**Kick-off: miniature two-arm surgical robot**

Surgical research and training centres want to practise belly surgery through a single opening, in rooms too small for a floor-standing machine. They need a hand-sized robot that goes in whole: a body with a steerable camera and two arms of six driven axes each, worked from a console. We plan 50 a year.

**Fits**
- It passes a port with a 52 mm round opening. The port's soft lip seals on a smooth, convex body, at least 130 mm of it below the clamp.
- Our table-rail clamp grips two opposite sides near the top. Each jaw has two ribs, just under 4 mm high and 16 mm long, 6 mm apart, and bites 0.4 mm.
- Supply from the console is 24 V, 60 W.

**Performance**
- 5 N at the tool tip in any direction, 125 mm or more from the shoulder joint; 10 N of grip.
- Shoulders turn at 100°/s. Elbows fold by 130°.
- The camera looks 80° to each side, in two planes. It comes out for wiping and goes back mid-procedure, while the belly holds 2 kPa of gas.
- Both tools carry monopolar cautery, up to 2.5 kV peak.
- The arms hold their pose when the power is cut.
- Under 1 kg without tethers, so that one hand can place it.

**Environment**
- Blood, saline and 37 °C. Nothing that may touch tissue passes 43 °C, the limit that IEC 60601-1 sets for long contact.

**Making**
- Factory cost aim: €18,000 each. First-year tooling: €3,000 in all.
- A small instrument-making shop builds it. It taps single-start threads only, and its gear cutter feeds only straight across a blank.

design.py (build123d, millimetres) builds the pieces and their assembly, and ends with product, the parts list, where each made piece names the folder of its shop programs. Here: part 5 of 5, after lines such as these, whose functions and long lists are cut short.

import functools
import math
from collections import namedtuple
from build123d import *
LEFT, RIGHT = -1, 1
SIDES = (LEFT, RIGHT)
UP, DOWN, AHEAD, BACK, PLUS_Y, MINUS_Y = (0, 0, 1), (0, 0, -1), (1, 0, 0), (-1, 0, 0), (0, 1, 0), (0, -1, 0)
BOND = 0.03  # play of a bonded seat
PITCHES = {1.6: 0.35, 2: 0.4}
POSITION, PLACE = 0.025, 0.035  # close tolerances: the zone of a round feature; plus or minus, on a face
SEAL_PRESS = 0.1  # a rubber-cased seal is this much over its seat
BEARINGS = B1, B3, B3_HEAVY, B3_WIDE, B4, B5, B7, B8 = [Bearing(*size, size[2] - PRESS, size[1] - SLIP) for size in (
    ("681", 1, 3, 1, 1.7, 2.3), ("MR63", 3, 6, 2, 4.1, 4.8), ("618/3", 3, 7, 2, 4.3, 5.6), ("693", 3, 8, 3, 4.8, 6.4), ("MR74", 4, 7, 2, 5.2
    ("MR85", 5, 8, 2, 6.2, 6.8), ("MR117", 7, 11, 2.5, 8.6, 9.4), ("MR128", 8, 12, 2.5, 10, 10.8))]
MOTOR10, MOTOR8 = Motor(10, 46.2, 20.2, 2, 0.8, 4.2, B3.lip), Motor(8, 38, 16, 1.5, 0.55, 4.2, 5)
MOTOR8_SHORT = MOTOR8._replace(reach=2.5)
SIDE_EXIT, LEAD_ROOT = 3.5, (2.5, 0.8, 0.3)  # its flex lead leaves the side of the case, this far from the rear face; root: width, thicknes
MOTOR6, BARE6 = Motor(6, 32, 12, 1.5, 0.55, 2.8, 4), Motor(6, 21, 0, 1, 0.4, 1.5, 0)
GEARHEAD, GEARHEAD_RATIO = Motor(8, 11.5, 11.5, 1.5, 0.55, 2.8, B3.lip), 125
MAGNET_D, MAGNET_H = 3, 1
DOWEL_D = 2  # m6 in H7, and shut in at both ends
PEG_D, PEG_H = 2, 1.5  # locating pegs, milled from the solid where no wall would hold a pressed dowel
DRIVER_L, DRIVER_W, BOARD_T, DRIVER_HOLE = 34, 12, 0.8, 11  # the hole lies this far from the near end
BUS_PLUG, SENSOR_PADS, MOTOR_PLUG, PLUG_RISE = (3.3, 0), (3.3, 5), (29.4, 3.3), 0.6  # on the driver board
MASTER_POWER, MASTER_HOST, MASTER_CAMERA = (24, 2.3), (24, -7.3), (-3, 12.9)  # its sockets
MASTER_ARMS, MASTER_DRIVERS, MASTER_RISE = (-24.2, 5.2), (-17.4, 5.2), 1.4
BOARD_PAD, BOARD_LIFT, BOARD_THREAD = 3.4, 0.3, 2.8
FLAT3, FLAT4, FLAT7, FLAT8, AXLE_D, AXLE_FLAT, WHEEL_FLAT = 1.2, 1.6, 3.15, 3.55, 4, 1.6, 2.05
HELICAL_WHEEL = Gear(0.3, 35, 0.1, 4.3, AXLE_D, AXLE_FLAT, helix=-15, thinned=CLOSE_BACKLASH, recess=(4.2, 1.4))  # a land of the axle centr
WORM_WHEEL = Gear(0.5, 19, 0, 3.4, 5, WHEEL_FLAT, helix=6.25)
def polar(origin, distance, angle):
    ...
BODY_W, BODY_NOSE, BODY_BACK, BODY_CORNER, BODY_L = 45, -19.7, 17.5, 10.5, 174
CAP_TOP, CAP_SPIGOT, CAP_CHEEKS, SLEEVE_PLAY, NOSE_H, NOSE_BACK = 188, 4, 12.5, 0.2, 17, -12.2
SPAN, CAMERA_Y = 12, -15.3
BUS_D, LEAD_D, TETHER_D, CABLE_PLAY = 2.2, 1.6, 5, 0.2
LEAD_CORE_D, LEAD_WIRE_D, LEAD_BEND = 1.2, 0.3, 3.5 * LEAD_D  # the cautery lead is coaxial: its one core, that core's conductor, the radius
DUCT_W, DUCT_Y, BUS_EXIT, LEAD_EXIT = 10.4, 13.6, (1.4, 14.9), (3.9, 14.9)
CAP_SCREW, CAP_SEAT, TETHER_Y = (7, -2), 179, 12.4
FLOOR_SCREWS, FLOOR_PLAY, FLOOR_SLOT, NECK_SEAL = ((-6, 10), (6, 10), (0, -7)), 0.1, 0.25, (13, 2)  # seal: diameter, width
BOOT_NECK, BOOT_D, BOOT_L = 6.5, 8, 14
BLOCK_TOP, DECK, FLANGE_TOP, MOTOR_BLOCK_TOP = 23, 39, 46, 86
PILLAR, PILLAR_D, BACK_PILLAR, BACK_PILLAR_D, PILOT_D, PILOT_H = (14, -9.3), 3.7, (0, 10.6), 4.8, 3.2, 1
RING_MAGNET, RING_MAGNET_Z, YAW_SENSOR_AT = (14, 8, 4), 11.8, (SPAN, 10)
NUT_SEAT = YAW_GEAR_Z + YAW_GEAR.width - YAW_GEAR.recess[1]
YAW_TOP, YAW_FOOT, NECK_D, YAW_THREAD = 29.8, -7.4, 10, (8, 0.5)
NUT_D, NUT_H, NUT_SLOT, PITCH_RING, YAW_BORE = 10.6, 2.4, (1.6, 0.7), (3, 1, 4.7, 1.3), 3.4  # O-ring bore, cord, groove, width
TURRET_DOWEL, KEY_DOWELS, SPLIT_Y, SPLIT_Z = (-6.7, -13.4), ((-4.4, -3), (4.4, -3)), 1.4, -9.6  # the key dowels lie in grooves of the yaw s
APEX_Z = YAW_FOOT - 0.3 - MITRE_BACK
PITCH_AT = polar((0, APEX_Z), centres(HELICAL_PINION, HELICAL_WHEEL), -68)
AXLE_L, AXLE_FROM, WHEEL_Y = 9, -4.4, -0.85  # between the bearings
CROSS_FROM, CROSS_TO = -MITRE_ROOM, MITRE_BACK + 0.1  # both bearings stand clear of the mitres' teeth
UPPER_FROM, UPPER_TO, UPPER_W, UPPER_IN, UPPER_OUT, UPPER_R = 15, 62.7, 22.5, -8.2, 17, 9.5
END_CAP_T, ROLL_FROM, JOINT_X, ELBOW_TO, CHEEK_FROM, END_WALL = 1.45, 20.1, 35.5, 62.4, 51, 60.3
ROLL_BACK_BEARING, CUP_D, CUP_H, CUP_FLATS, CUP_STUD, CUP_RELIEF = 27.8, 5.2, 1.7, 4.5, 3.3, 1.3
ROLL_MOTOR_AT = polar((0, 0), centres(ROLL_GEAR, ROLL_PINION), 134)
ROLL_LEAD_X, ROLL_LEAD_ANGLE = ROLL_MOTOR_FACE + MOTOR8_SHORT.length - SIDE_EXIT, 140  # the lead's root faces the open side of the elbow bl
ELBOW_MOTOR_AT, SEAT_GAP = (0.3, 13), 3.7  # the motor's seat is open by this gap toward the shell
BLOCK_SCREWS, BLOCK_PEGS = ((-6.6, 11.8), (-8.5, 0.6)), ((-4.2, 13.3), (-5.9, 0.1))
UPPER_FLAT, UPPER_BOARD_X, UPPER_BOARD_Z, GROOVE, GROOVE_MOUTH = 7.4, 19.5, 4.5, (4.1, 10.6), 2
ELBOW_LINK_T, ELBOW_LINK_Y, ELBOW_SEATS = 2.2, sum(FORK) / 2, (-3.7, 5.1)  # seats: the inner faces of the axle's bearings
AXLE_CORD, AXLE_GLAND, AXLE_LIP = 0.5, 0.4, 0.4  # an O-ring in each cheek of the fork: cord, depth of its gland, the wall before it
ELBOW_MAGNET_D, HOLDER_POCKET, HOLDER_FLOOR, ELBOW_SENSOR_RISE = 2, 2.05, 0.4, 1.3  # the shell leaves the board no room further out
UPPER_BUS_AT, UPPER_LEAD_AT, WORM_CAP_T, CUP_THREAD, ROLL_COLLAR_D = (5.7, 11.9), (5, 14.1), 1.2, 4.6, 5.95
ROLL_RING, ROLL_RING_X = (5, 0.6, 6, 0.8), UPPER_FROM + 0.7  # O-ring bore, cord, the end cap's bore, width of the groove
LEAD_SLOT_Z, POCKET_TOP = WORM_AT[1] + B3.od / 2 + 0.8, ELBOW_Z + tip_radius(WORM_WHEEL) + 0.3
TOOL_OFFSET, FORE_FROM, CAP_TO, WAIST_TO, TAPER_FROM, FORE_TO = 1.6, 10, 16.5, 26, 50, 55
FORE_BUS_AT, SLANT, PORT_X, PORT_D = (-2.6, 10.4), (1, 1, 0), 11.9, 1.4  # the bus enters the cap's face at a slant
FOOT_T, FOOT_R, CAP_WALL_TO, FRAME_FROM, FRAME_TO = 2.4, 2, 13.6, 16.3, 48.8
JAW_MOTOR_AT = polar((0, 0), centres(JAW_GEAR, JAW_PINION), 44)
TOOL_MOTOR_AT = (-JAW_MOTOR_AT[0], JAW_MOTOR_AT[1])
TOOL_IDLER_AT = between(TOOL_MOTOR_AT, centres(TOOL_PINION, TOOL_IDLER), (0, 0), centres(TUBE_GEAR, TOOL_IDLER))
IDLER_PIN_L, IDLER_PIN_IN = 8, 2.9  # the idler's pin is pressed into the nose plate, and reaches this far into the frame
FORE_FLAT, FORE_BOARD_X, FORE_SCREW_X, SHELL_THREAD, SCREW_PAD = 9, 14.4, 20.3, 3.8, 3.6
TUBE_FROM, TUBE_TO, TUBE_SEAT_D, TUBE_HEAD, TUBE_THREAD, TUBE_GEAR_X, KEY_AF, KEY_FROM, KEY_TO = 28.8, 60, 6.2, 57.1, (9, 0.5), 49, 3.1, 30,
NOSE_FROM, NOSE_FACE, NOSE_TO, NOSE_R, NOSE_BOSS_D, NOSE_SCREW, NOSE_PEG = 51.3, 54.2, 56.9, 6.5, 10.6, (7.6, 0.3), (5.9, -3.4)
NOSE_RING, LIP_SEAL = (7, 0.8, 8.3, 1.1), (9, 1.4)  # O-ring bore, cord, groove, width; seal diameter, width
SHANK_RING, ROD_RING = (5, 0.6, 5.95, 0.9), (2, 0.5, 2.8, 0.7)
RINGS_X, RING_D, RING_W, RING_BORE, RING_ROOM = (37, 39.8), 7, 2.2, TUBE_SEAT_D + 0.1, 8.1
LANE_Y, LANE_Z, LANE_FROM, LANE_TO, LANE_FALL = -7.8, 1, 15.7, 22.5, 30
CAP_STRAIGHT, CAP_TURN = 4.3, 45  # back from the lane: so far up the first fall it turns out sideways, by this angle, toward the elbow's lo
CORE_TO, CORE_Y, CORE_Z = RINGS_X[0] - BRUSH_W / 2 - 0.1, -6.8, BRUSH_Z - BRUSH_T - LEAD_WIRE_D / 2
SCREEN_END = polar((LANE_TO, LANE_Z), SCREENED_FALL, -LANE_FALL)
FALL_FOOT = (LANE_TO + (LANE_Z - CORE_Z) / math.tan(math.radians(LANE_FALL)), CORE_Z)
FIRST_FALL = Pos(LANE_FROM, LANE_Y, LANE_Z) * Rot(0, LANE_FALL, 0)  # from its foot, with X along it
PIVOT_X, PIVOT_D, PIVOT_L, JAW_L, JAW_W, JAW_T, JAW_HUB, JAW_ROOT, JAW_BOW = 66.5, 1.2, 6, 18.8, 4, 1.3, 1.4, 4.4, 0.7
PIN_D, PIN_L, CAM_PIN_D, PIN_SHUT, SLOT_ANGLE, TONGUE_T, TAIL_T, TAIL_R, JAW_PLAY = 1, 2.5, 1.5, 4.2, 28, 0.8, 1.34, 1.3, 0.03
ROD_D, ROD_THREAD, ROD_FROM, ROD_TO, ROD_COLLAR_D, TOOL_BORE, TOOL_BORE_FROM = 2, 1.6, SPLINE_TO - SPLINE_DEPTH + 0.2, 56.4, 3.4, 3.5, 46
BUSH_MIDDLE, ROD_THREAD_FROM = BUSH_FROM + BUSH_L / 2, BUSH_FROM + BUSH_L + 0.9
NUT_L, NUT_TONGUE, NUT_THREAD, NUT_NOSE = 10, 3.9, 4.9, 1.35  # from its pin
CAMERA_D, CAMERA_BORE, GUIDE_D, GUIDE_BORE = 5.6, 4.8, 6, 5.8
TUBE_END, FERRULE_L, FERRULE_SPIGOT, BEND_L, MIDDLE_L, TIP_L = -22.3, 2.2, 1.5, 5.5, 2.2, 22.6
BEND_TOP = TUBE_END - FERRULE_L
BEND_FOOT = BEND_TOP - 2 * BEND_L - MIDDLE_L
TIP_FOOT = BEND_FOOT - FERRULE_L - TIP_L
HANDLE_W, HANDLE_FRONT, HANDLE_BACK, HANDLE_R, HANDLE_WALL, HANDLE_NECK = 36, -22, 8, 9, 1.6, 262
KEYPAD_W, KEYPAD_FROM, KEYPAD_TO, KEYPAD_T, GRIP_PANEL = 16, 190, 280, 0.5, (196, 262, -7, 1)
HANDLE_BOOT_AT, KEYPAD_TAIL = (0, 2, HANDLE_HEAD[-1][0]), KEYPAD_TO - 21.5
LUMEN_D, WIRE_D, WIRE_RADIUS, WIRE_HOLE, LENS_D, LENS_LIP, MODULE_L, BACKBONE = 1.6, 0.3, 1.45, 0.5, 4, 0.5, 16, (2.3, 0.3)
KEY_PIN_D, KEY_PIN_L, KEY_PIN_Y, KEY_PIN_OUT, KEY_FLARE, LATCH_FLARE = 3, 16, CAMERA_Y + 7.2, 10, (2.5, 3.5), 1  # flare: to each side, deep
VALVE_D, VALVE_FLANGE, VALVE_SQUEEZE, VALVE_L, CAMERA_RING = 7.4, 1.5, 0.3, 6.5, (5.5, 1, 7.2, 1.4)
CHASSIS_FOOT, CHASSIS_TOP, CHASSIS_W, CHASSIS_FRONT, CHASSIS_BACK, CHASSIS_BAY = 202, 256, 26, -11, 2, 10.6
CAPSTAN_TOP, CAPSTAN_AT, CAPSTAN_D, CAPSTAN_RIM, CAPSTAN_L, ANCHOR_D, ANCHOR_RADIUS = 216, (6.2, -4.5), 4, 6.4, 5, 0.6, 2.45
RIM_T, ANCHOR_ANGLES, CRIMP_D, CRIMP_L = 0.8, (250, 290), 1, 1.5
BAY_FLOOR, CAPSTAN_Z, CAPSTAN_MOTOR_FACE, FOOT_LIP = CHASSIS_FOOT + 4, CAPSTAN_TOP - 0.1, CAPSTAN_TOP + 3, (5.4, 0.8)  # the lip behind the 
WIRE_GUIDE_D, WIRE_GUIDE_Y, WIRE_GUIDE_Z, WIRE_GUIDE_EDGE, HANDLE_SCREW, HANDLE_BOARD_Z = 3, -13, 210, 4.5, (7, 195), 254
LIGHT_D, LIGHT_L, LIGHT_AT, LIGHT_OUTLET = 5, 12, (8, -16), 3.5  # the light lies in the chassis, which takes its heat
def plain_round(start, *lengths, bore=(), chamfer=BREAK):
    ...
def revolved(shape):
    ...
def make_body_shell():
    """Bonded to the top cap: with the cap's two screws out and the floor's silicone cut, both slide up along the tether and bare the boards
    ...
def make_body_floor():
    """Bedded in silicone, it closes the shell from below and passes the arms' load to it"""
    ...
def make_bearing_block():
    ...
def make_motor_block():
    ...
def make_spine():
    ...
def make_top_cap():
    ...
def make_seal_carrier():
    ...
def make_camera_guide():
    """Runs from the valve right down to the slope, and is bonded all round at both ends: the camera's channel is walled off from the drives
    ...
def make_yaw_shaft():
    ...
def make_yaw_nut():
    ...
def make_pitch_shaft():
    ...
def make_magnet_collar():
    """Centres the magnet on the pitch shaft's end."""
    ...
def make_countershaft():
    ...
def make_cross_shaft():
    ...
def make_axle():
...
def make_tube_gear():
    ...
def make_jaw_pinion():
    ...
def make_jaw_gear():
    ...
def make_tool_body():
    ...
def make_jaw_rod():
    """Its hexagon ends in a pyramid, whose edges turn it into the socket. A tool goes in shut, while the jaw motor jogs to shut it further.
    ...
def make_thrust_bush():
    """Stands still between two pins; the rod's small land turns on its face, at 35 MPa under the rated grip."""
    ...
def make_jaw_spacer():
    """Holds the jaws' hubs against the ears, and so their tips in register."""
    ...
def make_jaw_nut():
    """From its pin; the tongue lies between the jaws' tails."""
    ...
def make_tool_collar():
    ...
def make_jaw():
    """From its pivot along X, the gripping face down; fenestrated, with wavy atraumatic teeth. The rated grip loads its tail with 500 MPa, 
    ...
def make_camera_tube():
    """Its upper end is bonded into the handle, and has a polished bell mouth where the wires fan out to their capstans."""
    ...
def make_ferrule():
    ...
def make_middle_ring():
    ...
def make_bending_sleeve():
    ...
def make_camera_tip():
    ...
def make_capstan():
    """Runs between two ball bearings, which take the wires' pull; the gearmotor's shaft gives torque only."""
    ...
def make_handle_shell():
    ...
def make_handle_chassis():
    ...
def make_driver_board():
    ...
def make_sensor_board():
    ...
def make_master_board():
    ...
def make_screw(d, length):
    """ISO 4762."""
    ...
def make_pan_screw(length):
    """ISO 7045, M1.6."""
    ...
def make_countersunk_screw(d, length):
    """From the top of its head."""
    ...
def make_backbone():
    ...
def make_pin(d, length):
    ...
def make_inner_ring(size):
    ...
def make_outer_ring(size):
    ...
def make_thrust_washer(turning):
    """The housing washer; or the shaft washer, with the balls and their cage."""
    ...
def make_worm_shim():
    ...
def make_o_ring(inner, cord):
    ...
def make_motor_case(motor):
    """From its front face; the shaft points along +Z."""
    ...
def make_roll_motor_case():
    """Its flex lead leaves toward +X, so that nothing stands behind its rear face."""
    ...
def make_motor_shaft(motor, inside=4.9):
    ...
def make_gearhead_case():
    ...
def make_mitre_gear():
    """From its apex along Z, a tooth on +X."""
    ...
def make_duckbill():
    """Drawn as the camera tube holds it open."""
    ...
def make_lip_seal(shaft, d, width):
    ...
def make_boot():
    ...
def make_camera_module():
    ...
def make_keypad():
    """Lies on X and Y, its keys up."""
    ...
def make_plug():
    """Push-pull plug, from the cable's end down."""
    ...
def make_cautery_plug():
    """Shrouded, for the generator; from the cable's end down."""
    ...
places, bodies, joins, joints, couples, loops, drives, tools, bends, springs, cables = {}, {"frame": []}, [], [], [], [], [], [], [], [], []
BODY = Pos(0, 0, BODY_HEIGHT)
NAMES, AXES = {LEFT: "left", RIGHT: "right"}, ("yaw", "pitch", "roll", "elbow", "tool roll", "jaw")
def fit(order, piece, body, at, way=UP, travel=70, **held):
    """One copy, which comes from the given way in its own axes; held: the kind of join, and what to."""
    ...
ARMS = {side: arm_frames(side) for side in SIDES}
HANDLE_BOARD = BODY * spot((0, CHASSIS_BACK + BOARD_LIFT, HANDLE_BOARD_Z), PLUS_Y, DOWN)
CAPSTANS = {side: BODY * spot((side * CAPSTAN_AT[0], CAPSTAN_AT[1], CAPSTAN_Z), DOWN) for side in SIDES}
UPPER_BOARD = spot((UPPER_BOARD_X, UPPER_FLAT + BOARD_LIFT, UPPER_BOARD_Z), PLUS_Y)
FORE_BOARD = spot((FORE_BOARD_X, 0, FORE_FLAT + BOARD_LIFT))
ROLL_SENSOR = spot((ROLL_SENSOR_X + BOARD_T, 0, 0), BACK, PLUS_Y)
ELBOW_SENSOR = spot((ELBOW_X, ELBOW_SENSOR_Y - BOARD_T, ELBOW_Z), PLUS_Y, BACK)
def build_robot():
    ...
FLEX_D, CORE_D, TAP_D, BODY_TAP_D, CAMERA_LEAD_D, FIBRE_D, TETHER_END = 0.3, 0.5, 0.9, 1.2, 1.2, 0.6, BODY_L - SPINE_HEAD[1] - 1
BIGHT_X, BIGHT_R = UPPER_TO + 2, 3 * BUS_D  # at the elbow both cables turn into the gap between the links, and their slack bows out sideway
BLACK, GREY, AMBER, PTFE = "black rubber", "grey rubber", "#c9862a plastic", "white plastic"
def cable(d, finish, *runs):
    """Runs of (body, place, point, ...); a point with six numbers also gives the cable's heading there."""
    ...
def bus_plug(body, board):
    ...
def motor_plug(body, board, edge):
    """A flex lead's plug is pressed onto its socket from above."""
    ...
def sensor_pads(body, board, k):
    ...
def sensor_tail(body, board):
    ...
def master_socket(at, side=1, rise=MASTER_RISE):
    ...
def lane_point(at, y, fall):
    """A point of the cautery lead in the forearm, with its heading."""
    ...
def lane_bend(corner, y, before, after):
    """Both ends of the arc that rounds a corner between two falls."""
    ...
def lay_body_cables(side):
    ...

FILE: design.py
def lay_arm_cables(side):
    name, arm = NAMES[side], ARMS[side]
    link, upper, fore = (f"{name} {part}" for part in ("link", "upper arm", "forearm"))
    upper_board, fore_board = arm.upper * UPPER_BOARD, arm.fore * FORE_BOARD
    duct = lambda x, y: ("frame", BODY, (side * x, y, MOTOR_BLOCK_TOP + 2, *DOWN), (side * x, y, 0, *DOWN))
    groove = lambda at: (upper, arm.upper, (ROLL_FROM, *at, *AHEAD), (BIGHT_X - BIGHT_R, *at, *AHEAD), (BIGHT_X, at[0] - BIGHT_R, at[1], *MINUS_Y))
    entry = lambda at: (fore, arm.fore, (*slanted(at, FORE_FROM), *SLANT), (*slanted(at, CAP_WALL_TO), *SLANT))
    screen_end, core_end = lane_point(SCREEN_END, LANE_Y, LANE_FALL), lane_point((CORE_TO, CORE_Z), CORE_Y, 0)
    if side == RIGHT:  # a loop behind the turret, then down into the arm
        slack = [[("frame", BODY, (2, 14, -13.5), (5, 20, -18.5), (10.5, 24.5, -15), (16.5, 21, -7.5), (23, 12.5, -5.2)), (f"{name} turret", BODY, (29.8, 8, -8), (27.2, 1.5, -16.5)), (upper, arm.upper, (UPPER_FROM, *UPPER_BUS_AT))],
                 [("frame", BODY, (4.5, 13.5, -16), (7, 20.5, -20.5), (13, 23.5, -17.5), (20, 16.5, -9), (22, 12, -8)), (f"{name} turret", BODY, (25.5, 6, -9.5), (24, -0.5, -15)), (upper, arm.upper, (UPPER_FROM, *UPPER_LEAD_AT))]]
    else:  # a bow behind the turret, under it, then across the arm's end cap
        slack = [[("frame", BODY, (-2, 22, -11), (-1.5, 26.5, -20), (-2, 22.5, -27.5), (-8, 10, -32)), (link, arm.link, (8.5, -9, -5)), (upper, arm.upper, (12.4, -7.5, 3.5), (13.3, -3.5, 10.2), (13.5, 1.8, 11.8), (15.6, 4.6, 12))],
                 [("frame", BODY, (-5, 20, -8.5), (-4.5, 25.5, -16.5), (-4.5, 24.5, -25.5), (-9.5, 11.5, -29.5)), (link, arm.link, (7.5, -11.5, -3.5)), (upper, arm.upper, (12.4, -9.8, 5), (13.5, -5, 12.2), (13.7, 2.4, 14.3), (15.6, 5.3, 14.4))]]
    cable(BUS_D, BLACK, master_socket(MASTER_ARMS, side), ("frame", BODY, (side * 3, 8, 112), (side * 1.6, 14, 99)), duct(*BUS_EXIT), *slack[0], groove(UPPER_BUS_AT),
          (upper, arm.upper, (BIGHT_X, -8, 10.6), (BIGHT_X, -12.8, 3.4)), (fore, arm.fore, (8, -7.8, 10.2)), entry(FORE_BUS_AT))
    cable(TAP_D, BLACK, (fore, arm.fore, (*slanted(FORE_BUS_AT, CAP_WALL_TO), *AHEAD)), bus_plug(fore, fore_board))
    cable(TAP_D, BLACK, (upper, arm.upper, (19.2, *UPPER_BUS_AT), (17.8, 8.4, 8.6)), bus_plug(upper, upper_board))
    cable(LEAD_D, GREY, ("frame", BODY, (side * 1.2, TETHER_Y, TETHER_END, *DOWN)), duct(*LEAD_EXIT), *slack[1], groove(UPPER_LEAD_AT),
          (upper, arm.upper, (BIGHT_X, -9.6, 12.4), (BIGHT_X, -15, 3.4)),
          (fore, arm.fore * FIRST_FALL, *[(*cap_turn(angle), 0, *polar((0, 0), 1, angle), 0) for angle in (CAP_TURN, CAP_TURN / 2, 0)]),
          (fore, arm.fore, *lane_bend((LANE_FROM, LANE_Z), LANE_Y, LANE_FALL, 0), *lane_bend((LANE_TO, LANE_Z), LANE_Y, 0, LANE_FALL), screen_end))
    cable(LEAD_CORE_D, PTFE, (fore, arm.fore, screen_end, lane_bend(FALL_FOOT, CORE_Y, LANE_FALL, 0)[1], core_end))
    cable(LEAD_WIRE_D, "copper", (fore, arm.fore, core_end, *[(x, CORE_Y, CORE_Z) for x in RINGS_X]))
    lane, plug_x = FORE_FLAT + 0.5, FORE_BOARD_X + MOTOR_PLUG[0]
    cable(FLEX_D, AMBER, (fore, arm.fore, (FRAME_FROM, *TOOL_MOTOR_AT, *BACK), (15.6, -5.8, 7.4), (17, -6.9, lane, *AHEAD), (plug_x - 6, -6.9, lane, *AHEAD), (plug_x - 3, -5.6, lane + 1.6)), motor_plug(fore, fore_board, -1))
    cable(FLEX_D, AMBER, (fore, arm.fore, (FRAME_TO, *JAW_MOTOR_AT, *AHEAD), (49.9, 5.8, 7.4), (49.8, 4.6, lane + 1), (plug_x + 3, 3.6, lane + 1.8)), motor_plug(fore, fore_board, 1))
    cross, side_lane, plug_x = LEAD_SLOT_Z + 0.5, UPPER_FLAT + 0.8, UPPER_BOARD_X + MOTOR_PLUG[0]
    over_motor = [(ROLL_LEAD_X, *polar(ROLL_MOTOR_AT, MOTOR8.d / 2 + LEAD_ROOT[2] + rise, ROLL_LEAD_ANGLE - turn), 0, *polar((0, 0), 1, ROLL_LEAD_ANGLE - bend))
                  for rise, turn, bend in ((0, 0, 0), (0.9, 12, 102), (0.5, 50, 150))]  # out of its root, and back over the case in the slot for the leads
    cable(FLEX_D, AMBER, (upper, arm.upper, *over_motor, (58.2, -2.5, cross, *PLUS_Y), (58.2, 6.2, cross, *PLUS_Y), (56, 9, 9), (plug_x + 3, 9.7, 8)),
          motor_plug(upper, upper_board, -1))
    cable(FLEX_D, AMBER, (upper, arm.upper, (JOINT_X + BARE6.length, *ELBOW_MOTOR_AT, *AHEAD), (57.4, 1.6, 11.2), (57.4, 3.6, cross, *PLUS_Y), (57.4, 7, cross, *PLUS_Y), (57, side_lane, 8), (55.4, side_lane + 1, 2.4), (plug_x + 3, 9.7, 1.4)),
          motor_plug(upper, upper_board, 1))
    cable(CORE_D, BLACK, sensor_tail(upper, arm.upper * ROLL_SENSOR), (upper, arm.upper, (32.2, 7.8, -1.8), (29, side_lane, -2.1, *BACK)), sensor_pads(upper, upper_board, 1))
    cable(CORE_D, BLACK, sensor_tail(upper, arm.upper * ELBOW_SENSOR), (upper, arm.upper, (48.2, -8, 0.4, *UP), (50, -9.4, 2.5, *AHEAD), (55, -9.6, 2.8, *AHEAD), (56.4, -10.08, 6, *UP), (57, -9.8, 9.6), (57.6, -8.6, 11.4), (58.8, -5.6, 11.5), (59, -2.5, cross + 0.5, *PLUS_Y),
                                                                        (59.2, 7, cross, *PLUS_Y), (58.6, side_lane, 7.5), (55.6, side_lane, -0.6), (50, side_lane - 0.3, -2.2, *BACK), (27, side_lane, -2.8, *BACK)), sensor_pads(upper, upper_board, -1))


def lay_camera_cables():
    axis, over = BODY * Pos(0, CAMERA_Y, 0), WIRE_GUIDE_D / 2 + WIRE_D / 2
    for k in range(4):
        x, y = polar((0, 0), WIRE_RADIUS, 90 * k)
        name, side, out = ("camera tilt", RIGHT, k - 2) if k % 2 else ("camera pan", LEFT, 1 - k)
        middle = ("camera middle", axis, (x, y, BEND_FOOT + BEND_L, *UP), (x, y, BEND_TOP - BEND_L, *UP))
        anchor = ("camera tip", axis, (x, y, BEND_FOOT - FERRULE_L - FERRULE_SPIGOT, *UP), (x, y, BEND_FOOT, *UP))  # soldered into the ferrule
        drum, angle = (CAPSTAN_D + WIRE_D) / 2, ANCHOR_ANGLES[out > 0]
        mouth = polar((0, 0), (CAMERA_BORE - WIRE_D) / 2, 90 - side * 80 + 10 * out)  # taut, it lies in the tube's mouth and crosses the guide aslant
        onto, off = (mouth[0] + share * (side * CAPSTAN_AT[0] + out * drum - mouth[0]) for share in (0.4, 0.55))
        cable(WIRE_D, "stainless steel", anchor, middle, ("frame", axis, (x, y, BEND_TOP, *UP), (*mouth, CHASSIS_FOOT - 1, *UP)),
              ("frame", BODY, (onto, WIRE_GUIDE_Y - over, WIRE_GUIDE_Z, *UP), (off, WIRE_GUIDE_Y, WIRE_GUIDE_Z + over, *PLUS_Y)),
              ("frame", CAPSTANS[side], (out * drum, 0, CAPSTAN_L - RIM_T - 1, *MINUS_Y)),
              (f"{name} capstan", CAPSTANS[side], (*polar((0, 0), drum, angle + 18 * out), CAPSTAN_L - RIM_T - 0.6), *[(*polar((0, 0), ANCHOR_RADIUS, angle), CAPSTAN_L + z, *UP) for z in (-RIM_T, CRIMP_L)]))
    inlet = (*HANDLE_BOOT_AT[:2], HANDLE_BOOT_AT[2] - 6)
    cable(CAMERA_LEAD_D, BLACK, ("camera tip", axis, (0, 0, TIP_FOOT + MODULE_L, *UP), (0, 0, BEND_FOOT, *UP)), ("camera middle", axis, (0, 0, BEND_TOP - BEND_L - MIDDLE_L / 2, *UP)),
          ("frame", axis, (0, 0, BEND_TOP, *UP), (0, 0, CHASSIS_FOOT, *UP), (0, -0.8, WIRE_GUIDE_Z, *UP), (0, 0, CHASSIS_TOP, *UP)), ("frame", BODY, (*inlet, *UP)))
    cable(TAP_D, BLACK, ("frame", BODY, (*inlet, *DOWN)), bus_plug("frame", HANDLE_BOARD))
    (x, y), top, bight = LIGHT_AT, CAP_TOP + LIGHT_L, LIGHT_AT[0] / 2
    cable(FIBRE_D, GREY, ("frame", BODY, (x, y, top, *UP), (x, y, CAPSTAN_TOP, *UP), (bight, y, CAPSTAN_TOP + bight, *BACK), (0, y, CAPSTAN_TOP, *DOWN)))  # it leaves the module's lead here
    cable(TAP_D, BLACK, ("frame", BODY, (x + TAP_D, y, top, *UP), (x + TAP_D, y, CAPSTAN_TOP + bight, *UP), (CAMERA_LEAD_D, CAMERA_Y, CHASSIS_TOP, *UP), (*inlet, *UP)))
    lane, tail = CHASSIS_BACK + BOARD_LIFT + BOARD_T + PLUG_RISE, CAPSTAN_MOTOR_FACE + MOTOR8.length
    for side in SIDES:
        cable(FLEX_D, AMBER, ("frame", BODY, (side * CAPSTAN_AT[0], CAPSTAN_AT[1], tail, *UP), (side * 7.4, -0.5, tail + 3.5, *PLUS_Y), (side * 8.2, lane, CHASSIS_TOP - 2, *DOWN),
                              (side * 8.2, lane, HANDLE_BOARD_Z - MOTOR_PLUG[0] + 3, *DOWN)), motor_plug("frame", HANDLE_BOARD, -side))
    coil = [(*polar((0, -5), 10, 270 + 90 * k), KEYPAD_TAIL + 4 + 2 * k) for k in range(1, 7)]  # the keypad's spare lead lies in the handle's head
    cable(TAP_D, BLACK, ("frame", BODY, (2, HANDLE_FRONT + KEYPAD_T, KEYPAD_TAIL, *PLUS_Y), (2, HANDLE_FRONT + 3, KEYPAD_TAIL, *PLUS_Y), *coil, (-5, lane + 1, CHASSIS_TOP + 5, *DOWN)), sensor_pads("frame", HANDLE_BOARD, 0))


def lay_cables(order):
    for (x, y, z), reach, inside in (((0, TETHER_Y, CAP_TOP), 18, CAP_TOP - TETHER_END), (HANDLE_BOOT_AT, 33, 6)):
        top, end = z + BOOT_L + 4, (x, y + 2 * reach, BODY_L / 2)
        fit(order, "Tether plug", "frame", BODY * Pos(end), PLUS_Y)
        cable(TETHER_D, GREY, ("frame", BODY, (x, y, z - inside, *UP), (x, y, top, *UP), (x, y + reach, top + reach, *PLUS_Y), (*end[:2], top, *DOWN), (*end, *DOWN)))
    fork, end = (0, TETHER_Y + 36, BODY_L), (20, TETHER_Y + 36, BODY_L / 2)  # both cautery leads leave the tether before its plug, side by side
    fit(order, "Cautery plug", "frame", BODY * Pos(end), PLUS_Y)
    cable(2 * LEAD_D, GREY, ("frame", BODY, (*fork, *DOWN), (*end, *DOWN)))
    for d, socket in ((BUS_D, master_socket(MASTER_POWER, rise=10)), (LEAD_D, master_socket(MASTER_HOST, rise=4.2)), (BODY_TAP_D, master_socket(MASTER_CAMERA))):
        cable(d, BLACK, socket, ("frame", BODY, (0, TETHER_Y, TETHER_END, *UP)))
    for side in SIDES:
        lay_body_cables(side)
        lay_arm_cables(side)
    lay_camera_cables()


def copies(piece, shape):
    build_robot()
    return [at * shape for at in places[piece]]


def made(folder, material, finish, **more):
    return {"folder": folder, "material": material, "finish": finish, **more}


def bought(name, material="stainless steel 304", finish="stainless steel", **more):
    return {"bought": name, "material": material, "finish": finish, **more}


def thread(male, d, pitch, z0, z1):
    return [{"male": male, "d": d, "pitch": pitch, "from": [0, 0, z0], "to": [0, 0, z1]}]

if __name__ == "__main__":
    assembly = Compound(children=[
        *copies("Body shell", make_body_shell()),  # Body shell
        *copies("Body floor", make_body_floor()),  # Body floor
        *copies("Top cap", make_top_cap()),  # Top cap
        *copies("Bearing block", make_bearing_block()),  # Bearing block
        *copies("Motor block", make_motor_block()),  # Motor block
        *copies("Spine", make_spine()),  # Spine
        *copies("Camera guide", make_camera_guide()),  # Camera guide
        *copies("Seal carrier", make_seal_carrier()),  # Seal carrier
        *copies("Yaw shaft", make_yaw_shaft()),  # Yaw shaft
        *copies("Yaw nut", make_yaw_nut()),  # Yaw nut
        *copies("Yaw gear", make_yaw_gear()),  # Yaw gear
        *copies("Countershaft", make_countershaft()),  # Countershaft
        *copies("Counter wheel", make_counter_wheel()),  # Counter wheel
        *copies("Shoulder pinion", make_shoulder_pinion()),  # Shoulder pinion
        *copies("Pitch pinion", make_pitch_pinion()),  # Pitch pinion
        *copies("Pitch shaft", make_pitch_shaft()),  # Pitch shaft
        *copies("Magnet collar", make_magnet_collar()),  # Magnet collar
        *copies("Pitch gear", make_pitch_gear()),  # Pitch gear
        *copies("Left turret front", make_left_turret_front()),  # Left turret front
        *copies("Left turret back", make_left_turret_back()),  # Left turret back
        *copies("Right turret front", make_right_turret_front()),  # Right turret front
        *copies("Right turret back", make_right_turret_back()),  # Right turret back
        *copies("Cross shaft", make_cross_shaft()),  # Cross shaft
        *copies("Helical wheel", make_helical_wheel()),  # Helical wheel
        *copies("Axle", make_axle()),  # Axle
        *copies("Shoulder link", make_shoulder_link()),  # Shoulder link
        *copies("Upper arm shell", make_upper_shell()),  # Upper arm shell
        *copies("Scoop cover", make_scoop_cover()),  # Scoop cover
        *copies("Upper arm end cap", make_upper_end_cap()),  # Upper arm end cap
        *copies("Roll block", make_roll_block()),  # Roll block
        *copies("Roll shaft", make_roll_shaft()),  # Roll shaft
        *copies("Roll gear", make_roll_gear()),  # Roll gear
        *copies("Roll pinion", make_roll_pinion()),  # Roll pinion
        *copies("Roll coupling", make_roll_coupling()),  # Roll coupling
        *copies("Magnet cup", make_magnet_cup()),  # Magnet cup
        *copies("Elbow block", make_elbow_block()),  # Elbow block
        *copies("Transfer gear", make_transfer_gear()),  # Transfer gear
        *copies("Transfer pinion", make_transfer_pinion()),  # Transfer pinion
        *copies("Transfer idler", make_transfer_idler()),  # Transfer idler
        *copies("Worm", make_worm()),  # Worm
        *copies("Worm wheel", make_worm_wheel()),  # Worm wheel
        *copies("Worm cap", make_worm_cap()),  # Worm cap
        *copies("Elbow axle", make_elbow_axle()),  # Elbow axle
        *copies("Magnet holder", make_magnet_holder()),  # Magnet holder
        *copies("Elbow link", make_elbow_link()),  # Elbow link
        *copies("Forearm cap", make_forearm_cap()),  # Forearm cap
        *copies("Forearm shell", make_forearm_shell()),  # Forearm shell
        *copies("Forearm frame", make_forearm_frame()),  # Forearm frame
        *copies("Nose plate", make_nose_plate()),  # Nose plate
        *copies("Spline shaft", make_spline_shaft()),  # Spline shaft
        *copies("Spline socket", make_spline_socket()),  # Spline socket
        *copies("Jaw gear", make_jaw_gear()),  # Jaw gear
        *copies("Jaw pinion", make_jaw_pinion()),  # Jaw pinion
        *copies("Tool tube", make_tool_tube()),  # Tool tube
        *copies("Tube gear", make_tube_gear()),  # Tube gear
        *copies("Tool idler", make_tool_idler()),  # Tool idler
        *copies("Tool pinion", make_tool_pinion()),  # Tool pinion
        *copies("Contact ring", make_contact_ring()),  # Contact ring
        *copies("Contact leaf", make_contact_leaf()),  # Contact leaf
        *copies("Brush", make_brush()),  # Brush
        *copies("Brush holder", make_brush_holder()),  # Brush holder
        *copies("Tool body", make_tool_body()),  # Tool body
        *copies("Jaw rod", make_jaw_rod()),  # Jaw rod
        *copies("Thrust bush", make_thrust_bush()),  # Thrust bush
        *copies("Jaw nut", make_jaw_nut()),  # Jaw nut
        *copies("Jaw", make_jaw()),  # Jaw
        *copies("Jaw spacer", make_jaw_spacer()),  # Jaw spacer
        *copies("Tool collar", make_tool_collar()),  # Tool collar
        *copies("Camera tube", make_camera_tube()),  # Camera tube
        *copies("Ferrule", make_ferrule()),  # Ferrule
        *copies("Bending sleeve", make_bending_sleeve()),  # Bending sleeve
        *copies("Middle ring", make_middle_ring()),  # Middle ring
        *copies("Camera tip", make_camera_tip()),  # Camera tip
        *copies("Capstan", make_capstan()),  # Capstan
        *copies("Handle chassis", make_handle_chassis()),  # Handle chassis
        *copies("Handle shell", make_handle_shell()),  # Handle shell
        *copies("Master board", make_master_board()),  # Master board
        *copies("Driver board", make_driver_board()),  # Driver board
        *copies("Sensor board", make_sensor_board()),  # Sensor board
        *copies("Gearmotor 10", make_motor_case(MOTOR10)),  # Gearmotor 10
        *copies("Gearmotor 10 shaft", make_motor_shaft(MOTOR10)),  # Gearmotor 10 shaft
        *copies("Gearmotor 8", make_motor_case(MOTOR8)),  # Gearmotor 8
        *copies("Gearmotor 8 shaft", make_motor_shaft(MOTOR8)),  # Gearmotor 8 shaft
        *copies("Gearmotor 8 short", make_roll_motor_case()),  # Gearmotor 8 short
        *copies("Gearmotor 8 short shaft", make_motor_shaft(MOTOR8_SHORT)),  # Gearmotor 8 short shaft
        *copies("Gearmotor 6", make_motor_case(MOTOR6)),  # Gearmotor 6
        *copies("Gearmotor 6 shaft", make_motor_shaft(MOTOR6)),  # Gearmotor 6 shaft
        *copies("Motor 6", make_motor_case(BARE6)),  # Motor 6
        *copies("Motor 6 shaft", make_motor_shaft(BARE6)),  # Motor 6 shaft
        *copies("Gearhead", make_gearhead_case()),  # Gearhead
        *copies("Gearhead input", make_motor_shaft(BARE6, GEARHEAD.length - 5.1)),  # Gearhead input
        *copies("Gearhead output", make_motor_shaft(GEARHEAD)),  # Gearhead output
        *copies("Mitre gear", make_mitre_gear()),  # Mitre gear
        *copies("Bearing 1x3 inner", make_inner_ring(B1)),  # Bearing 1x3 inner
        *copies("Bearing 1x3 outer", make_outer_ring(B1)),  # Bearing 1x3 outer
        *copies("Bearing 3x6 inner", make_inner_ring(B3)),  # Bearing 3x6 inner
        *copies("Bearing 3x6 outer", make_outer_ring(B3)),  # Bearing 3x6 outer
        *copies("Bearing 3x7 inner", make_inner_ring(B3_HEAVY)),  # Bearing 3x7 inner
        *copies("Bearing 3x7 outer", make_outer_ring(B3_HEAVY)),  # Bearing 3x7 outer
        *copies("Bearing 3x8 inner", make_inner_ring(B3_WIDE)),  # Bearing 3x8 inner
        *copies("Bearing 3x8 outer", make_outer_ring(B3_WIDE)),  # Bearing 3x8 outer
        *copies("Bearing 4x7 inner", make_inner_ring(B4)),  # Bearing 4x7 inner
        *copies("Bearing 4x7 outer", make_outer_ring(B4)),  # Bearing 4x7 outer
        *copies("Bearing 5x8 inner", make_inner_ring(B5)),  # Bearing 5x8 inner
        *copies("Bearing 5x8 outer", make_outer_ring(B5)),  # Bearing 5x8 outer
        *copies("Bearing 7x11 inner", make_inner_ring(B7)),  # Bearing 7x11 inner
        *copies("Bearing 7x11 outer", make_outer_ring(B7)),  # Bearing 7x11 outer
        *copies("Bearing 8x12 inner", make_inner_ring(B8)),  # Bearing 8x12 inner
        *copies("Bearing 8x12 outer", make_outer_ring(B8)),  # Bearing 8x12 outer
        *copies("Thrust bearing shaft washer", make_thrust_washer(True)),  # Thrust bearing shaft washer
        *copies("Thrust bearing housing washer", make_thrust_washer(False)),  # Thrust bearing housing washer
        *copies("Worm shim", make_worm_shim()),  # Worm shim
        *copies("Magnet", make_pin(MAGNET_D, MAGNET_H)),  # Magnet
        *copies("Elbow magnet", make_pin(ELBOW_MAGNET_D, MAGNET_H)),  # Elbow magnet
        *copies("Ring magnet", revolved(plain_round(0, (RING_MAGNET[0], RING_MAGNET[2]), bore=[RING_MAGNET[1:]]))),  # Ring magnet
        *copies("Duckbill valve", make_duckbill()),  # Duckbill valve
        *copies("Camera O-ring", make_o_ring(*CAMERA_RING[:2])),  # Camera O-ring
        *copies("Tube O-ring", make_o_ring(*NOSE_RING[:2])),  # Tube O-ring
        *copies("Lip seal", make_lip_seal(B7.bore, *LIP_SEAL)),  # Lip seal
        *copies("Neck seal", make_lip_seal(NECK_D, NECK_SEAL[0] + SEAL_PRESS, NECK_SEAL[1])),  # Neck seal
        *copies("Pitch O-ring", make_o_ring(*PITCH_RING[:2])),  # Pitch O-ring
        *copies("Roll O-ring", make_o_ring(*ROLL_RING[:2])),  # Roll O-ring
        *copies("Wheel O-ring", make_o_ring(AXLE_D, AXLE_CORD)),  # Wheel O-ring
        *copies("Cheek O-ring", make_o_ring(B3.bore, AXLE_CORD)),  # Cheek O-ring
        *copies("Shank O-ring", make_o_ring(*SHANK_RING[:2])),  # Shank O-ring
        *copies("Rod O-ring", make_o_ring(*ROD_RING[:2])),  # Rod O-ring
        *copies("Backbone", make_backbone()),  # Backbone
        *copies("Camera module", make_camera_module()),  # Camera module
        *copies("Light source", make_pin(LIGHT_D - BOND, LIGHT_L)),  # Light source
        *copies("Keypad", make_keypad()),  # Keypad
        *copies("Strain relief", make_boot()),  # Strain relief
        *copies("Tether plug", make_plug()),  # Tether plug
        *copies("Cautery plug", make_cautery_plug()),  # Cautery plug
        *copies("Key pin", make_pin(KEY_PIN_D, KEY_PIN_L)),  # Key pin
        *copies("Wire guide", make_pin(WIRE_GUIDE_D, CHASSIS_W)),  # Wire guide
        *copies("Dowel 2x6", make_pin(DOWEL_D, 6)),  # Dowel 2x6
        *copies("Dowel 2x8", make_pin(DOWEL_D, IDLER_PIN_L)),  # Dowel 2x8
        *copies("Bush pin", make_pin(PIN_D, PIN_L)),  # Bush pin
        *copies("Jaw pin", make_pin(PIVOT_D, PIVOT_L)),  # Jaw pin
        *copies("Cam pin", make_pin(CAM_PIN_D, PIVOT_L)),  # Cam pin
        *copies("Crimp sleeve", revolved(plain_round(0, (CRIMP_D, CRIMP_L), bore=[(WIRE_D + 0.05, CRIMP_L)], chamfer=0))),  # Crimp sleeve
        *copies("Screw M2x12", make_screw(2, 12)),  # Screw M2x12
        *copies("Screw M2x10", make_screw(2, 10)),  # Screw M2x10
        *copies("Screw M2x6", make_screw(2, 6)),  # Screw M2x6
        *copies("Screw M1.6x16", make_screw(1.6, 16)),  # Screw M1.6x16
        *copies("Screw M1.6x8", make_screw(1.6, 8)),  # Screw M1.6x8
        *copies("Screw M1.6x6", make_screw(1.6, 6)),  # Screw M1.6x6
        *copies("Screw M1.6x5", make_screw(1.6, 5)),  # Screw M1.6x5
        *copies("Board screw", make_pan_screw(3)),  # Board screw
        *copies("Shell screw", make_countersunk_screw(1.6, 4)),  # Shell screw
        *copies("Worm cap screw", make_countersunk_screw(1.6, 4)),  # Worm cap screw
        *copies("Link screw", make_countersunk_screw(1.6, 5)),  # Link screw
        *copies("Flush screw", make_countersunk_screw(2, 6)),  # Flush screw
    ])

    STEEL, HARD, ALLOY, NYLON = "stainless steel 303", "stainless steel 420", "aluminium 6061-T6", "PA12"
    BRIGHT, ANODISED, WHITE = "stainless steel", "aluminium", "#f1eee8 plastic"
    folder = lambda name: name.lower().replace(" ", "_")
    pieces = {name: made(folder(name), material, finish) for material, finish, names in (
        (NYLON, WHITE, ("Body shell", "Body floor", "Top cap", "Upper arm shell", "Scoop cover", "Forearm shell", "Handle shell")),
        (NYLON, "#e2d2b8 plastic", ("Forearm cap",)),
        (ALLOY, ANODISED, ("Bearing block", "Motor block", "Spine", "Roll block", "Elbow block", "Handle chassis", "Capstan")),
        (STEEL, BRIGHT, ("Yaw shaft", "Yaw nut", "Left turret front", "Left turret back", "Right turret front", "Right turret back", "Magnet cup", "Magnet collar", "Magnet holder", "Camera tip", "Middle ring", "Jaw spacer")),
        ("stainless steel 304", BRIGHT, ("Camera guide", "Camera tube", "Tool body", "Jaw nut")),
        ("stainless spring steel 301", BRIGHT, ("Worm cap",)),
        ("case-hardening steel 16MnCr5", "blackened steel", ("Yaw gear", "Countershaft", "Counter wheel", "Shoulder pinion", "Pitch pinion", "Pitch gear")),  # greased, in the sealed body
        (HARD, BRIGHT, ("Cross shaft", "Helical wheel", "Roll gear", "Roll pinion", "Transfer gear",
                        "Transfer pinion", "Transfer idler", "Worm", "Jaw gear", "Jaw pinion", "Tube gear", "Tool pinion", "Jaw", "Jaw rod", "Pitch shaft", "Axle", "Shoulder link", "Roll shaft", "Elbow link",
                        "Elbow axle", "Roll coupling", "Spline socket")),
        ("phosphor bronze", "bronze", ("Worm wheel", "Tool idler", "Thrust bush")),
        ("phosphor bronze", "gold", ("Contact ring", "Contact leaf", "Brush")),
        ("stainless steel 304", "gold", ("Ferrule",)),
        ("PPSU", "#d9c9a8 plastic", ("Upper arm end cap", "Forearm frame", "Nose plate", "Tool tube", "Spline shaft", "Brush holder", "Seal carrier")),
        ("acetal (POM)", "#24489c plastic", ("Tool collar",)),
        ("silicone", "black rubber", ("Bending sleeve",)),
        ("FR4", "green", ("Master board", "Driver board", "Sensor board"))) for name in names}
    pieces["Brush"]["flexible"] = pieces["Contact leaf"]["flexible"] = True
    for name, planned in (("Yaw shaft", thread(True, *YAW_THREAD, NUT_SEAT - 0.8, YAW_TOP)), ("Yaw nut", thread(False, *YAW_THREAD, 0, NUT_H)),
                          ("Roll shaft", thread(False, 2, PITCHES[2], ROLL_END, ROLL_END - CUP_THREAD)), ("Magnet cup", thread(True, 2, PITCHES[2], -CUP_RELIEF, -CUP_STUD - 0.6)),
                          ("Tool tube", thread(True, *TUBE_THREAD, TUBE_HEAD, TUBE_TO)), ("Tool collar", thread(False, *TUBE_THREAD, TUBE_HEAD, TUBE_TO)),
                          ("Jaw rod", thread(True, ROD_THREAD, PITCHES[ROD_THREAD], ROD_THREAD_FROM, ROD_TO)), ("Jaw nut", thread(False, ROD_THREAD, PITCHES[ROD_THREAD], -NUT_L, NUT_THREAD - NUT_L))):
        pieces[name]["threads"] = planned
    for name, unit, grams in (("Gearmotor 10", "brushless geared motor 10 mm 9 V 8 W, planetary 256:1, 0.15 N m, with Hall sensors and thermistor", 21),
                              ("Gearmotor 8", "brushless geared motor 8 mm 9 V 2 W, planetary 1024:1, 0.1 N m, with Hall sensors and thermistor", 10),
                              ("Gearmotor 8 short", "brushless geared motor 8 mm 9 V 2 W, planetary 1024:1, 0.1 N m, 2.5 mm shaft, with Hall sensors and thermistor, flex lead with side exit 3.5 mm from the rear face", 10),
                              ("Gearmotor 6", "brushless geared motor 6 mm 9 V 2 W, planetary 221:1, 0.03 N m, with Hall sensors and thermistor, case bonded to the ground of its flex lead", 5.5),
                              ("Motor 6", "brushless motor 6 mm 9 V 2 W, 0.44 mN m, with Hall sensors and thermistor", 3)):
        pieces[name], pieces[f"{name} shaft"] = bought(unit, grams=grams), bought(unit)
    unit = f"planetary gearbox 8 mm {GEARHEAD_RATIO}:1, 0.08 N m, peak 0.12, with input shaft for 20000 rpm"
    pieces["Gearhead"], pieces["Gearhead input"], pieces["Gearhead output"] = bought(unit, grams=3.2), bought(unit), bought(unit)
    for size in BEARINGS:
        for ring in ("inner", "outer"):
            pieces[f"Bearing {size.bore}x{size.od} {ring}"] = bought(f"stainless ball bearing {size.code} {size.bore} x {size.od} x {size.width}", HARD)
    for part in ("shaft washer", "housing washer"):
        pieces[f"Thrust bearing {part}"] = bought("stainless thrust ball bearing F3-6M 3 x 6 x 2.8", HARD)
    # Every screw, the yaw nuts and the magnet cups go in with a removable thread lock, which also seals the cap's two screws.
    pieces.update({name: {"bought": f"ISO4762 {name[6:]}", "finish": BRIGHT} for name in places if name.startswith("Screw M")})
    pieces.update({name: {"bought": f"ISO2338 {size}", "finish": BRIGHT} for name, size in (("Dowel 2x6", "2x6"), ("Dowel 2x8", "2x8"), ("Bush pin", "1x2.5"), ("Jaw pin", "1.2x6"), ("Key pin", "3x16"), ("Wire guide", "3x26"))})
    pieces.update({
        "Board screw": {"bought": "ISO7045 M1.6x3", "finish": BRIGHT},
        "Flush screw": bought("countersunk socket screw M2 x 6", threads=thread(True, 2, PITCHES[2], -1, -6)),
        "Shell screw": bought("countersunk socket screw M1.6 x 4", threads=thread(True, 1.6, PITCHES[1.6], -0.8, -4)),
        "Worm cap screw": bought("countersunk socket screw M1.6 x 4", threads=thread(True, 1.6, PITCHES[1.6], -0.8, -4)),
        "Link screw": bought("countersunk socket screw M1.6 x 5", threads=thread(True, 1.6, PITCHES[1.6], -0.8, -5)),
        "Mitre gear": bought("stock mitre gear module 0.6, 14 teeth, 3 mm D-bore, stainless, hardened to HRC 56", HARD),
        "Magnet": {"bought": "MAGNET 3x1"},  # magnetised across its diameter
        "Elbow magnet": {"bought": "MAGNET 2x1"},  # grade N42, magnetised across its diameter
        "Ring magnet": bought("diametral NdFeB ring magnet 14 x 8 x 4", finish="nickel", grams=3.1),
        "Duckbill valve": bought("duckbill valve for 5 mm instruments", "silicone", "white rubber"),
        "Camera O-ring": {"bought": "ORING 5.5x1", "material": "silicone"},
        "Tube O-ring": {"bought": "ORING 7x0.8", "material": "rubber FKM"},
        "Shank O-ring": {"bought": "ORING 5x0.6", "material": "rubber FKM"},
        "Rod O-ring": {"bought": "ORING 2x0.5", "material": "rubber FKM"},
        "Pitch O-ring": {"bought": "ORING 3x1", "material": "rubber FKM"},
        "Roll O-ring": {"bought": "ORING 5x0.6", "material": "rubber FKM"},
        "Wheel O-ring": {"bought": "ORING 4x0.5", "material": "rubber FKM"},
        "Cheek O-ring": {"bought": "ORING 3x0.5", "material": "rubber FKM"},
        "Cam pin": bought("hardened stainless dowel pin ISO 8734 1.5 x 6", HARD),
        "Worm shim": bought("precision shim ring 3 x 5 x 0.2, chosen from a set in steps of 0.01"),
        "Crimp sleeve": bought("stop sleeve for 0.3 mm wire rope"),
        "Neck seal": bought("lip seal 10 x 13 x 2", "rubber FKM", "black rubber"),
        "Lip seal": bought("spring-energised lip seal 7 x 9 x 1.4", "rubber FKM", "black rubber"),
        "Backbone": bought("slotted flexible hypotube 2.3 x 0.3, cut to length", flexible=True),
        "Camera module": bought("endoscope camera module 4.7 mm, 3.3 V 0.035 W, with a fibre light guide in its lead", "glass", "clear", grams=1),
        "Light source": bought("fibre-coupled white LED module 5 x 12 with its driver, 3.3 V 1 W, with a two-core lead", grams=1),
        "Keypad": bought("membrane keypad, 3 keys, with a 150 mm wire lead", "PET", "#c9ccd0 plastic", grams=1),
        "Strain relief": bought("strain relief boot for 5 mm cable", "TPU", "grey rubber"),
        "Tether plug": bought("push-pull plug, size 2, keyed, 12 poles", "brass C360", "chrome", grams=26),
        "Cautery plug": bought("shrouded HF plug, keyed, 4 poles, 4 kV", "PPSU", "#24489c plastic", grams=10),
    })

    # Held closer than ISO 2768-mK: pilots, pegs and dowel holes with the seats that they line up, and the broached flats on the two axles.
    located = lambda *rounds: [{"at": list(at), "d": d, "position": POSITION} for at, d in rounds]
    flats = lambda half, y, z: [{"at": [side * half, y, z], "place": PLACE} for side in (-1, 1)]
    pillars = [(side * PILLAR[0], PILLAR[1], DECK + PILOT_H / 2) for side in SIDES]

    block_pegs = [(JOINT_X - PEG_H / 2, *at) for at in BLOCK_PEGS]
    nose_pegs = [(FRAME_TO - PEG_H / 2, side * NOSE_PEG[0], NOSE_PEG[1]) for side in SIDES]
    close = {
        "Bearing block": located(*[(at, PILOT_D - BOND) for at in pillars]),
        "Motor block": located(*[(at, PILOT_D) for at in pillars]),
        "Elbow block": located(*[(at, PEG_D - BOND) for at in block_pegs]),
        "Roll block": located(*[(at, PEG_D) for at in block_pegs]),
        "Nose plate": located(*[(at, PEG_D - BOND) for at in nose_pegs], ((NOSE_FROM + B7.width / 2, 0, 0), B7.seat), (((NOSE_FROM + NOSE_FACE) / 2, *TOOL_IDLER_AT), DOWEL_D)),
        "Forearm frame": located(*[(at, PEG_D) for at in nose_pegs], ((TUBE_FROM + B5.width / 2, 0, 0), B5.seat), ((FRAME_TO - IDLER_PIN_IN / 2, *TOOL_IDLER_AT), DOWEL_D + BOND)),
        "Helical wheel": flats(AXLE_FLAT + BOND / 2, 0, HELICAL_WHEEL.width / 2),
        "Worm wheel": flats(WHEEL_FLAT + BOND / 2, 0, WORM_WHEEL.width / 2),
        "Shoulder link": flats(AXLE_FLAT + BOND / 2, 0, 0),
        "Elbow link": flats(AXLE_FLAT + BOND / 2, ELBOW_LINK_Y, -TOOL_OFFSET)}
    for side in SIDES:
        for half, out, dowel, cross, axle in (("front", 1, DOWEL_D, CROSS_TO, AXLE_FROM + AXLE_L), ("back", -1, DOWEL_D + BOND, CROSS_FROM, AXLE_FROM)):
            inside = lambda at, face: (at[0], -side * (face + out), at[1])
            close[f"{NAMES[side].title()} turret {half}"] = located((inside((0, APEX_Z), cross), B3_WIDE.seat), (inside(PITCH_AT, axle), B3_HEAVY.seat),
                                                                    (inside(TURRET_DOWEL, SPLIT_Y), dowel), *[(inside(at, 0), dowel) for at in KEY_DOWELS])

    axes = [f"{NAMES[side]} {axis}" for side in SIDES for axis in AXES] + ["camera pan", "camera tilt"]
    product = {
        "name": "Miniature two-arm surgical robot",
        "yearly": 50,
        "pieces": pieces,
        "bodies": bodies,
        "joins": joins,
        "joints": joints,
        "couples": couples,
        "loops": loops,
        "bends": bends,
        "springs": springs,
        "drives": drives,
        "tools": tools,
        "cables": cables,
        "tolerances": {name: {"general": "ISO 2768-mK", "features": features} for name, features in close.items()},
        "order": build_robot(),
        "show": [{"light": True, "move": dict(zip(axes, (*left, *right, *camera))), "seconds": seconds} for left, right, camera, seconds in (
            ((0, 5, 5, -6, 0, 6), (-8, 14, -4, -4, 0, 6), (0, 20), 0.7),
            ((-3, 1, 11, -13, 60, 7), (-16, 26, 4, -10, -50, 12), (-15, 15), 0.7),
            ((-3, 1, 11, -13, 60, -4), (-16, 26, 4, -10, -50, 19), (-15, 15), 1.2),
            ((26, 20, -5, 2, -30, -4), (12, 30, -25, 16, -180, 7), (0, 45), 1.3),
            ((26, 20, -5, 2, -30, 7), (12, 30, -25, 16, -180, -4), (0, 45), 1.2),
            ((-30, 22, 40, -30, 0, 0), (-25, 28, -30, -34, 0, -4), (25, 15), 1.4))],
        "stands": False,
        "mounted": ["Body shell-1"],  # the table-rail clamp grips the shell at its notches
        "spec": {"grams": 900, "volts": 24, "watts": 60},
    }
